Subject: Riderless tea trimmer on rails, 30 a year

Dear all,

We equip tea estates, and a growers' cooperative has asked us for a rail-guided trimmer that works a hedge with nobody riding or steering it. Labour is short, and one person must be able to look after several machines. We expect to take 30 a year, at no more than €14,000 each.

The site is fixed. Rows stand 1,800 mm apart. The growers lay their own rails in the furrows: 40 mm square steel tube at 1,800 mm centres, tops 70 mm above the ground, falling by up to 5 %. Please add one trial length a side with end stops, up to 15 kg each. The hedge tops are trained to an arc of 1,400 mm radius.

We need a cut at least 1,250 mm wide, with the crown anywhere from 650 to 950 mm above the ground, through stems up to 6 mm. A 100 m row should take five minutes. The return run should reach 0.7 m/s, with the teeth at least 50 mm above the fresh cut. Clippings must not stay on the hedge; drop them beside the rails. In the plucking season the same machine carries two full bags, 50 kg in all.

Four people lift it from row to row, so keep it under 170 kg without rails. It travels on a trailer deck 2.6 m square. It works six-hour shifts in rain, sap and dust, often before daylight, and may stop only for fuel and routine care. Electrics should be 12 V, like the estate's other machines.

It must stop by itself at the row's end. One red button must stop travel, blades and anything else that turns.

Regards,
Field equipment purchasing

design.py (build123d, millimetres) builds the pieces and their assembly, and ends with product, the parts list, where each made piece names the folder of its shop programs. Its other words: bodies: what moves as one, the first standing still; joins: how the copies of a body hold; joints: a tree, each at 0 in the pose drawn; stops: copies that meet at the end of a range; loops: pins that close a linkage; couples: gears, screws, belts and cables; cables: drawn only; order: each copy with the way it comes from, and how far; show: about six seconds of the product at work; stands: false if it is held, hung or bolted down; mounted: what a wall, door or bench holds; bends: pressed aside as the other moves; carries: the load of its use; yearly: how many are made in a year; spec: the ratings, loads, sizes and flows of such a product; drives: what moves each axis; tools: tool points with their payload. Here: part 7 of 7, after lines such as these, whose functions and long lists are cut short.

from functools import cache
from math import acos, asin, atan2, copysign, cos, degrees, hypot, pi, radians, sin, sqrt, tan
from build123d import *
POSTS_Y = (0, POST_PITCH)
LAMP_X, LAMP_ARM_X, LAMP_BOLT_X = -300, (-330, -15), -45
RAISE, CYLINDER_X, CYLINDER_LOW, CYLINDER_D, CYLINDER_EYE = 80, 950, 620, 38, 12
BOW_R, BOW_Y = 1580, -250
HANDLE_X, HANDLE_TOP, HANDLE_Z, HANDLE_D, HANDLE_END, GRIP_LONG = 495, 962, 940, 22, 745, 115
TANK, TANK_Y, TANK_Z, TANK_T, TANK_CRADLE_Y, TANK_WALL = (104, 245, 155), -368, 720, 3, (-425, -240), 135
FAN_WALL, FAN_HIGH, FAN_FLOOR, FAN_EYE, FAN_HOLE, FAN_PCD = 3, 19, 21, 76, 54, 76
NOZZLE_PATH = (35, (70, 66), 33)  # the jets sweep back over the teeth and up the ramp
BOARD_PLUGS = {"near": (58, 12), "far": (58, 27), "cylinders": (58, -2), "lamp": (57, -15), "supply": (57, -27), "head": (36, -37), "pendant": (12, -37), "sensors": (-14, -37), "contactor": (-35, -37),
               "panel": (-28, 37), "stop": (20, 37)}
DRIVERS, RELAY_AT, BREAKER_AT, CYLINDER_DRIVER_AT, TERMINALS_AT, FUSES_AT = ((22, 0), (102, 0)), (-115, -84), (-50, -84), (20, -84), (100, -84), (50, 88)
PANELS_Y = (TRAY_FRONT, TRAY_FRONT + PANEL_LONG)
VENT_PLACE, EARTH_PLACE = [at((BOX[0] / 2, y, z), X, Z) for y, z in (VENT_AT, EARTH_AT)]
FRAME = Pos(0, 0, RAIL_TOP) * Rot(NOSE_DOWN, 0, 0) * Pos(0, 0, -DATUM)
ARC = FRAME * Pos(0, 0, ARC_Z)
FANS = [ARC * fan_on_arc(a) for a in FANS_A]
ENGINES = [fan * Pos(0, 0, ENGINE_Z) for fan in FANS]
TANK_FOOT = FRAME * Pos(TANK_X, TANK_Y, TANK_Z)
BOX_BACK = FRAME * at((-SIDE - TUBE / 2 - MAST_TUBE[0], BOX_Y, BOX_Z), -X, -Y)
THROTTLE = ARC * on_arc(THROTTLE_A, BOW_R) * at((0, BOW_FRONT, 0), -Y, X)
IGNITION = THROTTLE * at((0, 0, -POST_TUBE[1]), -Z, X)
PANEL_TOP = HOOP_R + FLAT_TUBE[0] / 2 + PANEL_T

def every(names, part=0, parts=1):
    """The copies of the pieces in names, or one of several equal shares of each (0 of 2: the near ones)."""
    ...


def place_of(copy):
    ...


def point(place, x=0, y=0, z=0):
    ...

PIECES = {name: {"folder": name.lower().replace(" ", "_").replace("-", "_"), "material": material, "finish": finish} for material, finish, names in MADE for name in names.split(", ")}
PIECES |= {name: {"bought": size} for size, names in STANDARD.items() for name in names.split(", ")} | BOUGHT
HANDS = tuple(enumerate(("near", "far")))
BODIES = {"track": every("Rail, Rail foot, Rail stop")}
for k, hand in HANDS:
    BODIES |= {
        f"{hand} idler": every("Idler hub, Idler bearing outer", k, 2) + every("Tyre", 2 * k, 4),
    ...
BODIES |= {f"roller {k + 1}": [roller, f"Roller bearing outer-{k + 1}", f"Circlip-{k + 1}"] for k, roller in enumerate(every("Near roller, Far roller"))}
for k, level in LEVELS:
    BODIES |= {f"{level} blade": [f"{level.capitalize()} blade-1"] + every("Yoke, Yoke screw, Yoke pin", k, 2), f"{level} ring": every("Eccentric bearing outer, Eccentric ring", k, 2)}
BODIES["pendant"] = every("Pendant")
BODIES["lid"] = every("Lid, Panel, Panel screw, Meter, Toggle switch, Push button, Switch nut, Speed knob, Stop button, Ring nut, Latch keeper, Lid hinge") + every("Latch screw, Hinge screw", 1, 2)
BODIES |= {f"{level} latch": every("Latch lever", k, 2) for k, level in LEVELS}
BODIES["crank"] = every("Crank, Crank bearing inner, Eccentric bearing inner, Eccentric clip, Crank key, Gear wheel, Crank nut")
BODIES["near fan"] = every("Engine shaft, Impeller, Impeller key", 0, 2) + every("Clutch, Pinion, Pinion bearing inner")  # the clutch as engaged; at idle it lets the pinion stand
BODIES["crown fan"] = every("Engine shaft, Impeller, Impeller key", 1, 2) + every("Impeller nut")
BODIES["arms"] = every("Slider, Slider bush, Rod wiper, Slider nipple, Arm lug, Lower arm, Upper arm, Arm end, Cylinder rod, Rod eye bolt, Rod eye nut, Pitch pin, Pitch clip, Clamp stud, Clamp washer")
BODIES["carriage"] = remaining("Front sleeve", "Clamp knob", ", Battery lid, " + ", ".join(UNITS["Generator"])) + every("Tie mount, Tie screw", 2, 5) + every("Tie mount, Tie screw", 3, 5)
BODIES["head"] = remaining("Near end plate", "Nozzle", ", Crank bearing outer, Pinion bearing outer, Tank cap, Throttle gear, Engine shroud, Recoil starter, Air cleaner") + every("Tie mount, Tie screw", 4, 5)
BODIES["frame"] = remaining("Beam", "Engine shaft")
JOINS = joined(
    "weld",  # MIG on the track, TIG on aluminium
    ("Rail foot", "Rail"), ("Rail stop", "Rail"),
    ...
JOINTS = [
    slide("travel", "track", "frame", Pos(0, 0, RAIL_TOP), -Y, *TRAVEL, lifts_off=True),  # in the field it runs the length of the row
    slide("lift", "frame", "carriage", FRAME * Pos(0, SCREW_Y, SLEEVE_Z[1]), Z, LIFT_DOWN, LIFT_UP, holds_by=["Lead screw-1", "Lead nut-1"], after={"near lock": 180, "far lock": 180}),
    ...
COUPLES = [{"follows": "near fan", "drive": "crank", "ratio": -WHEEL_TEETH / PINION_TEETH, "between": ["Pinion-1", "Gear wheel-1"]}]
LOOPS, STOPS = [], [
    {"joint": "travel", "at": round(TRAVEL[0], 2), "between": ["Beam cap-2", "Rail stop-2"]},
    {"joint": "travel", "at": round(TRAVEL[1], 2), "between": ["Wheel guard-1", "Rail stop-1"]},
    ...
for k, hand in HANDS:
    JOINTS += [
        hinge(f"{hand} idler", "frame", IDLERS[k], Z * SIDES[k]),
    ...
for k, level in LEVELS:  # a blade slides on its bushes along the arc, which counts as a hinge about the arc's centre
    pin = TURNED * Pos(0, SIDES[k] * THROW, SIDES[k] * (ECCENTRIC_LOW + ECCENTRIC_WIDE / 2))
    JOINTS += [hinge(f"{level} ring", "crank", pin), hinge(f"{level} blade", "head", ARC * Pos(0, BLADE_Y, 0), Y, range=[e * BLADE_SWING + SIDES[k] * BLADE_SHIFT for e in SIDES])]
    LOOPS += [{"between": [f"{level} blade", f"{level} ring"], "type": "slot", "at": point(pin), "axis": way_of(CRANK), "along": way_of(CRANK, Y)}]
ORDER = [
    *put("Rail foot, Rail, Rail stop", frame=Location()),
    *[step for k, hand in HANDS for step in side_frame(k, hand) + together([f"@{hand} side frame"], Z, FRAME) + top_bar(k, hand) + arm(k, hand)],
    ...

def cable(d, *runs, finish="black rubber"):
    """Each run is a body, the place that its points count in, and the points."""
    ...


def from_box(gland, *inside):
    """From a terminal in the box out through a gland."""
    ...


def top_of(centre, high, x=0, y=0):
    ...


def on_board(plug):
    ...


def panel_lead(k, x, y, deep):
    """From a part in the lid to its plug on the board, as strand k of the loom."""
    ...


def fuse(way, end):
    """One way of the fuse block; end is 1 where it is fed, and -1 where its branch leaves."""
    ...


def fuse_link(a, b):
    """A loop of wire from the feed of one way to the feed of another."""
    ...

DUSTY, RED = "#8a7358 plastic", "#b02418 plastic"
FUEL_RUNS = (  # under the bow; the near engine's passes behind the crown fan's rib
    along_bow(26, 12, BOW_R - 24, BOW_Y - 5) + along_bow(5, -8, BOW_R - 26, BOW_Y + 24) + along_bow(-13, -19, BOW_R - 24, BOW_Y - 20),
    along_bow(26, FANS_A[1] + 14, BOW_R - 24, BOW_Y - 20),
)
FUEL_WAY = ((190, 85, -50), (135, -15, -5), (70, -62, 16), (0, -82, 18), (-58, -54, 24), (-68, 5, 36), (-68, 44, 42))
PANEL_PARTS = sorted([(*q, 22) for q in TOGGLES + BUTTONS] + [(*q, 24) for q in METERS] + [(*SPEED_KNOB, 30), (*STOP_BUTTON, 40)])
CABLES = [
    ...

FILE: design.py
    # work lamp
    cable(5, from_box(6, on_board("lamp"), (-22, -26, 56), (40, -66, 82), (68, -92, 74)), ("frame", FRAME, (-1005, 805, 1260), (-985, 720, 1215), (-950, 600, 1250), (-925, 500, 1330), (-885, 470, 1328), (-862, 440, 1230), (-858, 360, 1120), (-858, 270, 1200), (-855, 300, 1330)),
          ("carriage", FRAME, (-820, 470, 1410), (-740, 600, 1402), (-620, 615, 1388), (-500, 620, 1386), (-400, 620, 1391), (-345, 620, 1412), (LAMP_X - 15, POSTS_Y[1], 1420)), finish=DUSTY),
    # head plug to the ignition relay, and its stop leads to both engines
    cable(4, ("head", FRAME, (-HANDLE_X + 15, BOW_Y, HANDLE_TOP + 14), (-452, -240, 955), (-405, -226, 865)), ("head", IGNITION, (-24, 0, 15))),
    cable(4, ("head", IGNITION, (-20, -12, 11)), ("head", THROTTLE, (-32, 24, -36), (-60, 25, -18), (-90, 22, 8), (-135, 16, 30)), ("head", ENGINES[0], (170, -24, 58), (100, -44, 64), (42, -27, 80))),
    cable(4, ("head", IGNITION, (20, -12, 11)), ("head", THROTTLE, (32, 24, -36), (60, 25, -18), (90, 20, 8), (130, 15, 25)), ("head", ENGINES[1], (-110, -48, 30), (-58, -56, 62), (-30, -40, 82))),
    # throttle wires to the governors, and fuel hoses
    cable(5, ("head", THROTTLE, (-88, 30, 55), (-150, 25, 55)), ("head", ENGINES[0], (170, -10, 50), (90, -45, 30), (0, -72, 30), (-58, -68, 50), (-77, -44, 68), (-77, -17, 74)), finish=DUSTY),
    cable(5, ("head", THROTTLE, (95, 30, 55), (125, 40, 60)), ("head", ENGINES[1], (-125, -30, 40), (-95, -40, 64), (-77, -17, 74)), finish=DUSTY),
    *[cable(7, ("head", TANK_FOOT, (-TANK[0] / 2, y, 22), (-78, y, 10), (-110, y + 50, -30)), ("head", ARC, *run), ("head", ENGINES[k], *FUEL_WAY), finish=DUSTY) for k, (y, run) in enumerate(zip((10, -15), FUEL_RUNS))],
    # inside the box: plus from the breaker and the contactor to the fuses, and from each fuse to its load
    cable(8, ("frame", BOX_BACK, top_of(BREAKER_AT, 45, -8, -14), (-70, -98, 60), (-92, -98, 64), top_of(RELAY_AT, 55, 8, -14)), finish=RED),
    cable(8, ("frame", BOX_BACK, top_of(BREAKER_AT, 45, 10, 18), (-36, -45, 78), (-24, 30, 84), (-6, 95, 70), fuse(0, 1)), finish=RED),
    cable(8, ("frame", BOX_BACK, top_of(RELAY_AT, 55, 0, 14), (-104, -52, 86), (-45, 20, 96), (30, 92, 90), (58, 106, 66), fuse(2, 1)), finish=RED),
    *[cable(6, ("frame", BOX_BACK, *fuse_link(2, way)), finish=RED) for way in (1, 3)],
    cable(4, ("frame", BOX_BACK, fuse(0, -1), (2, 68, 54), (-20, 32, 52), (-23, -8, 48), (-34, -22, 36), on_board("supply")), finish=RED),
    cable(4, ("frame", BOX_BACK, fuse(1, -1), (30, 66, 62), (12, 10, 74), (20, -50, 54), top_of(CYLINDER_DRIVER_AT, 28, 4, 18)), finish=RED),
    *[cable(6, ("frame", BOX_BACK, fuse(way, -1), (fuse(way, -1)[0], 70, 58), (c[0] + x, 52, 62), top_of(c, 40, x, 42)), finish=RED) for way, c, x in zip((2, 3), DRIVERS, (30, -4))],
    # minus from the terminal strip, also to the box's earth screw
    *[cable(8, ("frame", BOX_BACK, top_of(TERMINALS_AT, 25, x, 16), (TERMINALS_AT[0] + x, -62, 48), ((TERMINALS_AT[0] + x + c[0] - 12) / 2, -20, 58), top_of(c, 40, -12, 38))) for x, c in zip((-14, 0), DRIVERS)],
    cable(4, ("frame", BOX_BACK, top_of(TERMINALS_AT, 25, -30, -10), (62, -94, 42), (46, -94, 42), top_of(CYLINDER_DRIVER_AT, 28, 15, -10))),
    cable(4, ("frame", BOX_BACK, top_of(TERMINALS_AT, 25, 22, -12), (110, -104, 48), (40, -108, 56), (-10, -78, 78), (-28, -34, 56), (-35, -25, 36), on_board("supply"))),
    cable(4, ("frame", BOX_BACK, top_of(TERMINALS_AT, 25, 38, 18), (146, -62, 48), (152, -54, 80)), ("frame", BOX_BACK * EARTH_PLACE, (0, 0, -12))),
    # from the board to the drivers and the contactor
    *[cable(3, ("frame", BOX_BACK, on_board(hand), (-34, BOARD_PLUGS[hand][1] + 6, 45), (-5, 56, 58), (c[0] + 10, 56, 56), top_of(c, 40, 22, 42)), finish="grey plastic") for (_, hand), c in zip(HANDS, DRIVERS)],
    cable(3, ("frame", BOX_BACK, on_board("cylinders"), (-30, -8, 42), (-12, -52, 52), top_of(CYLINDER_DRIVER_AT, 28, -18, 20)), finish="grey plastic"),
    cable(3, ("frame", BOX_BACK, on_board("contactor"), (-130, -38, 50), (-130, -52, 66), top_of(RELAY_AT, 55, -14, 18)), finish="grey plastic"),
    # one loom on two keyed plugs; it runs down along the hinges, with a loop that lets the lid open
    *[panel_lead(k, *part) for k, part in enumerate(PANEL_PARTS)],
]

product = {
    "name": "Rail-guided riderless tea trimmer",
    "yearly": 30,
    "pieces": PIECES,
    "bodies": BODIES,
    "joins": JOINS,
    "joints": JOINTS,
    "stops": STOPS,
    "loops": LOOPS,
    "couples": COUPLES,
    "bends": [["Apron-1", "Tray panel-1"]],
    "drives": [
        {"joint": "travel", "by": ["Gear head-1", "Output shaft-1"], "rated": 400, "peak": 720, "speed": 780, "brake": True},  # both gearmotors together, 12 N m each on 120 mm wheels
        {"joint": "raise", "by": ["Cylinder-1", "Cylinder rod-1"], "rated": 1500, "peak": 1500, "speed": 10, "brake": True},  # both cylinders together; their screws lock themselves
        {"joint": "crank", "by": ["Engine-1", "Engine shaft-1"], "rated": 9, "peak": 10, "speed": 9600},  # the whole engine through 5:1; the near fan takes about a quarter of it
        {"joint": "crown fan", "by": ["Engine-2", "Engine shaft-2"], "rated": 1.9, "peak": 2.1, "speed": 48000},
    ],
    "tools": [{"on": "Tray panel-1", "at": point(ARC, 0, PANELS_Y[1], PANEL_TOP), "payload_kg": 50}],
    "carries": [{"on": every("Tray panel"), "newtons": 490}],  # two full bags, when it is set up to pluck
    # Supply rails: 12 V, 80 A from the battery through its fuse, the breaker and the contactor, on 16 mm2 (the generator charges it with 40 A); 5 V, 0.3 A from the board's regulator.
    # Each branch begins at a fuse of its own: 5 A for the board, ahead of the contactor; behind it, with their feeds linked, 10 A for the cylinders and 40 A for each travel driver.
    # Travel motors (22 A, 40 A peak each), their brakes and speed pulses: one travel driver and one cable of 2 x 6 and 4 x 0.5 mm2 each, by way of the plug boxes.
    # The far cable loses 0.6 V at 22 A and the near one 0.2 V; the board keeps both wheels in step by their pulses.
    # Cylinders (4 A each, with their end switches and pulses): cylinder driver, coiled cord of 4 x 0.75 and 6 x 0.14 mm2, two of these for the generator's relay. The driver slows whichever one leads,
    # zeroes both counts at the lower end switches, and stops both and tells the board if they are 0.5 mm apart.
    # Throttle actuator (1 A) and ignition relay (0.1 A): board, coiled cord, head plug. Generator relay (0.1 A): board, then the cylinders' cord.
    # End sensors, pendant, panel switches, speed knob and meters: board inputs and outputs. Lamp (1.5 A): board. The main switch feeds the regulator, the sensors and the stop button.
    # The stop button feeds the contactor's coil, the throttle's bridge and both relays. Opened, it takes the 12 V from all drivers, the brakes fall in, the throttles spring shut,
    # and the relays earth all three magnetos, which stops the generator, and the engines with their fans and the blades. So does the main switch, or a torn or unplugged cord.
    # A cable to a motor, sensor or switch holds all of its cores, and most of the ties that hold the cables to the frame aren't drawn
    "cables": CABLES,
    "order": ORDER,
    "show": [
        {"move": {"near lock": 180, "far lock": 180}, "seconds": 0.3},
        {"move": {"raise": RAISE, "lift": 120, "travel": -700}, "seconds": 1.4},
        {"move": {"raise": 0, "lift": 0, "pitch": 0}, "seconds": 0.9},
        {"move": {"near lock": 0, "far lock": 0, "crank": -360, "crown fan": 1800}, "seconds": 0.4},
        {"move": {"travel": 800, "pitch": 0, "crank": -2160, "crown fan": 10800}, "seconds": 3.2, "steady": True},
        {"move": {"raise": RAISE}, "seconds": 0.8},
    ],
    "stands": False,
    "mounted": every("Rail foot"),
    "spec": {
        "grams": 174000,  # 150 kg estimated for the machine, and 24 kg of track
        "volts": 12,
        "loads": [{"joint": "crank", "newton_metres": 9}],
        "flows": [{"of": "air", "bar": 0.015, "in": point(fan, FAN_EYE / 2 - 16, 0, FAN_HIGH - 2), "out": point(place_of(nozzle), 0, 0, -NOZZLE_PATH[0]), "bore": 8} for fan, nozzle in zip(FANS, ("Nozzle-10", "Nozzle-17"))],
    },
}
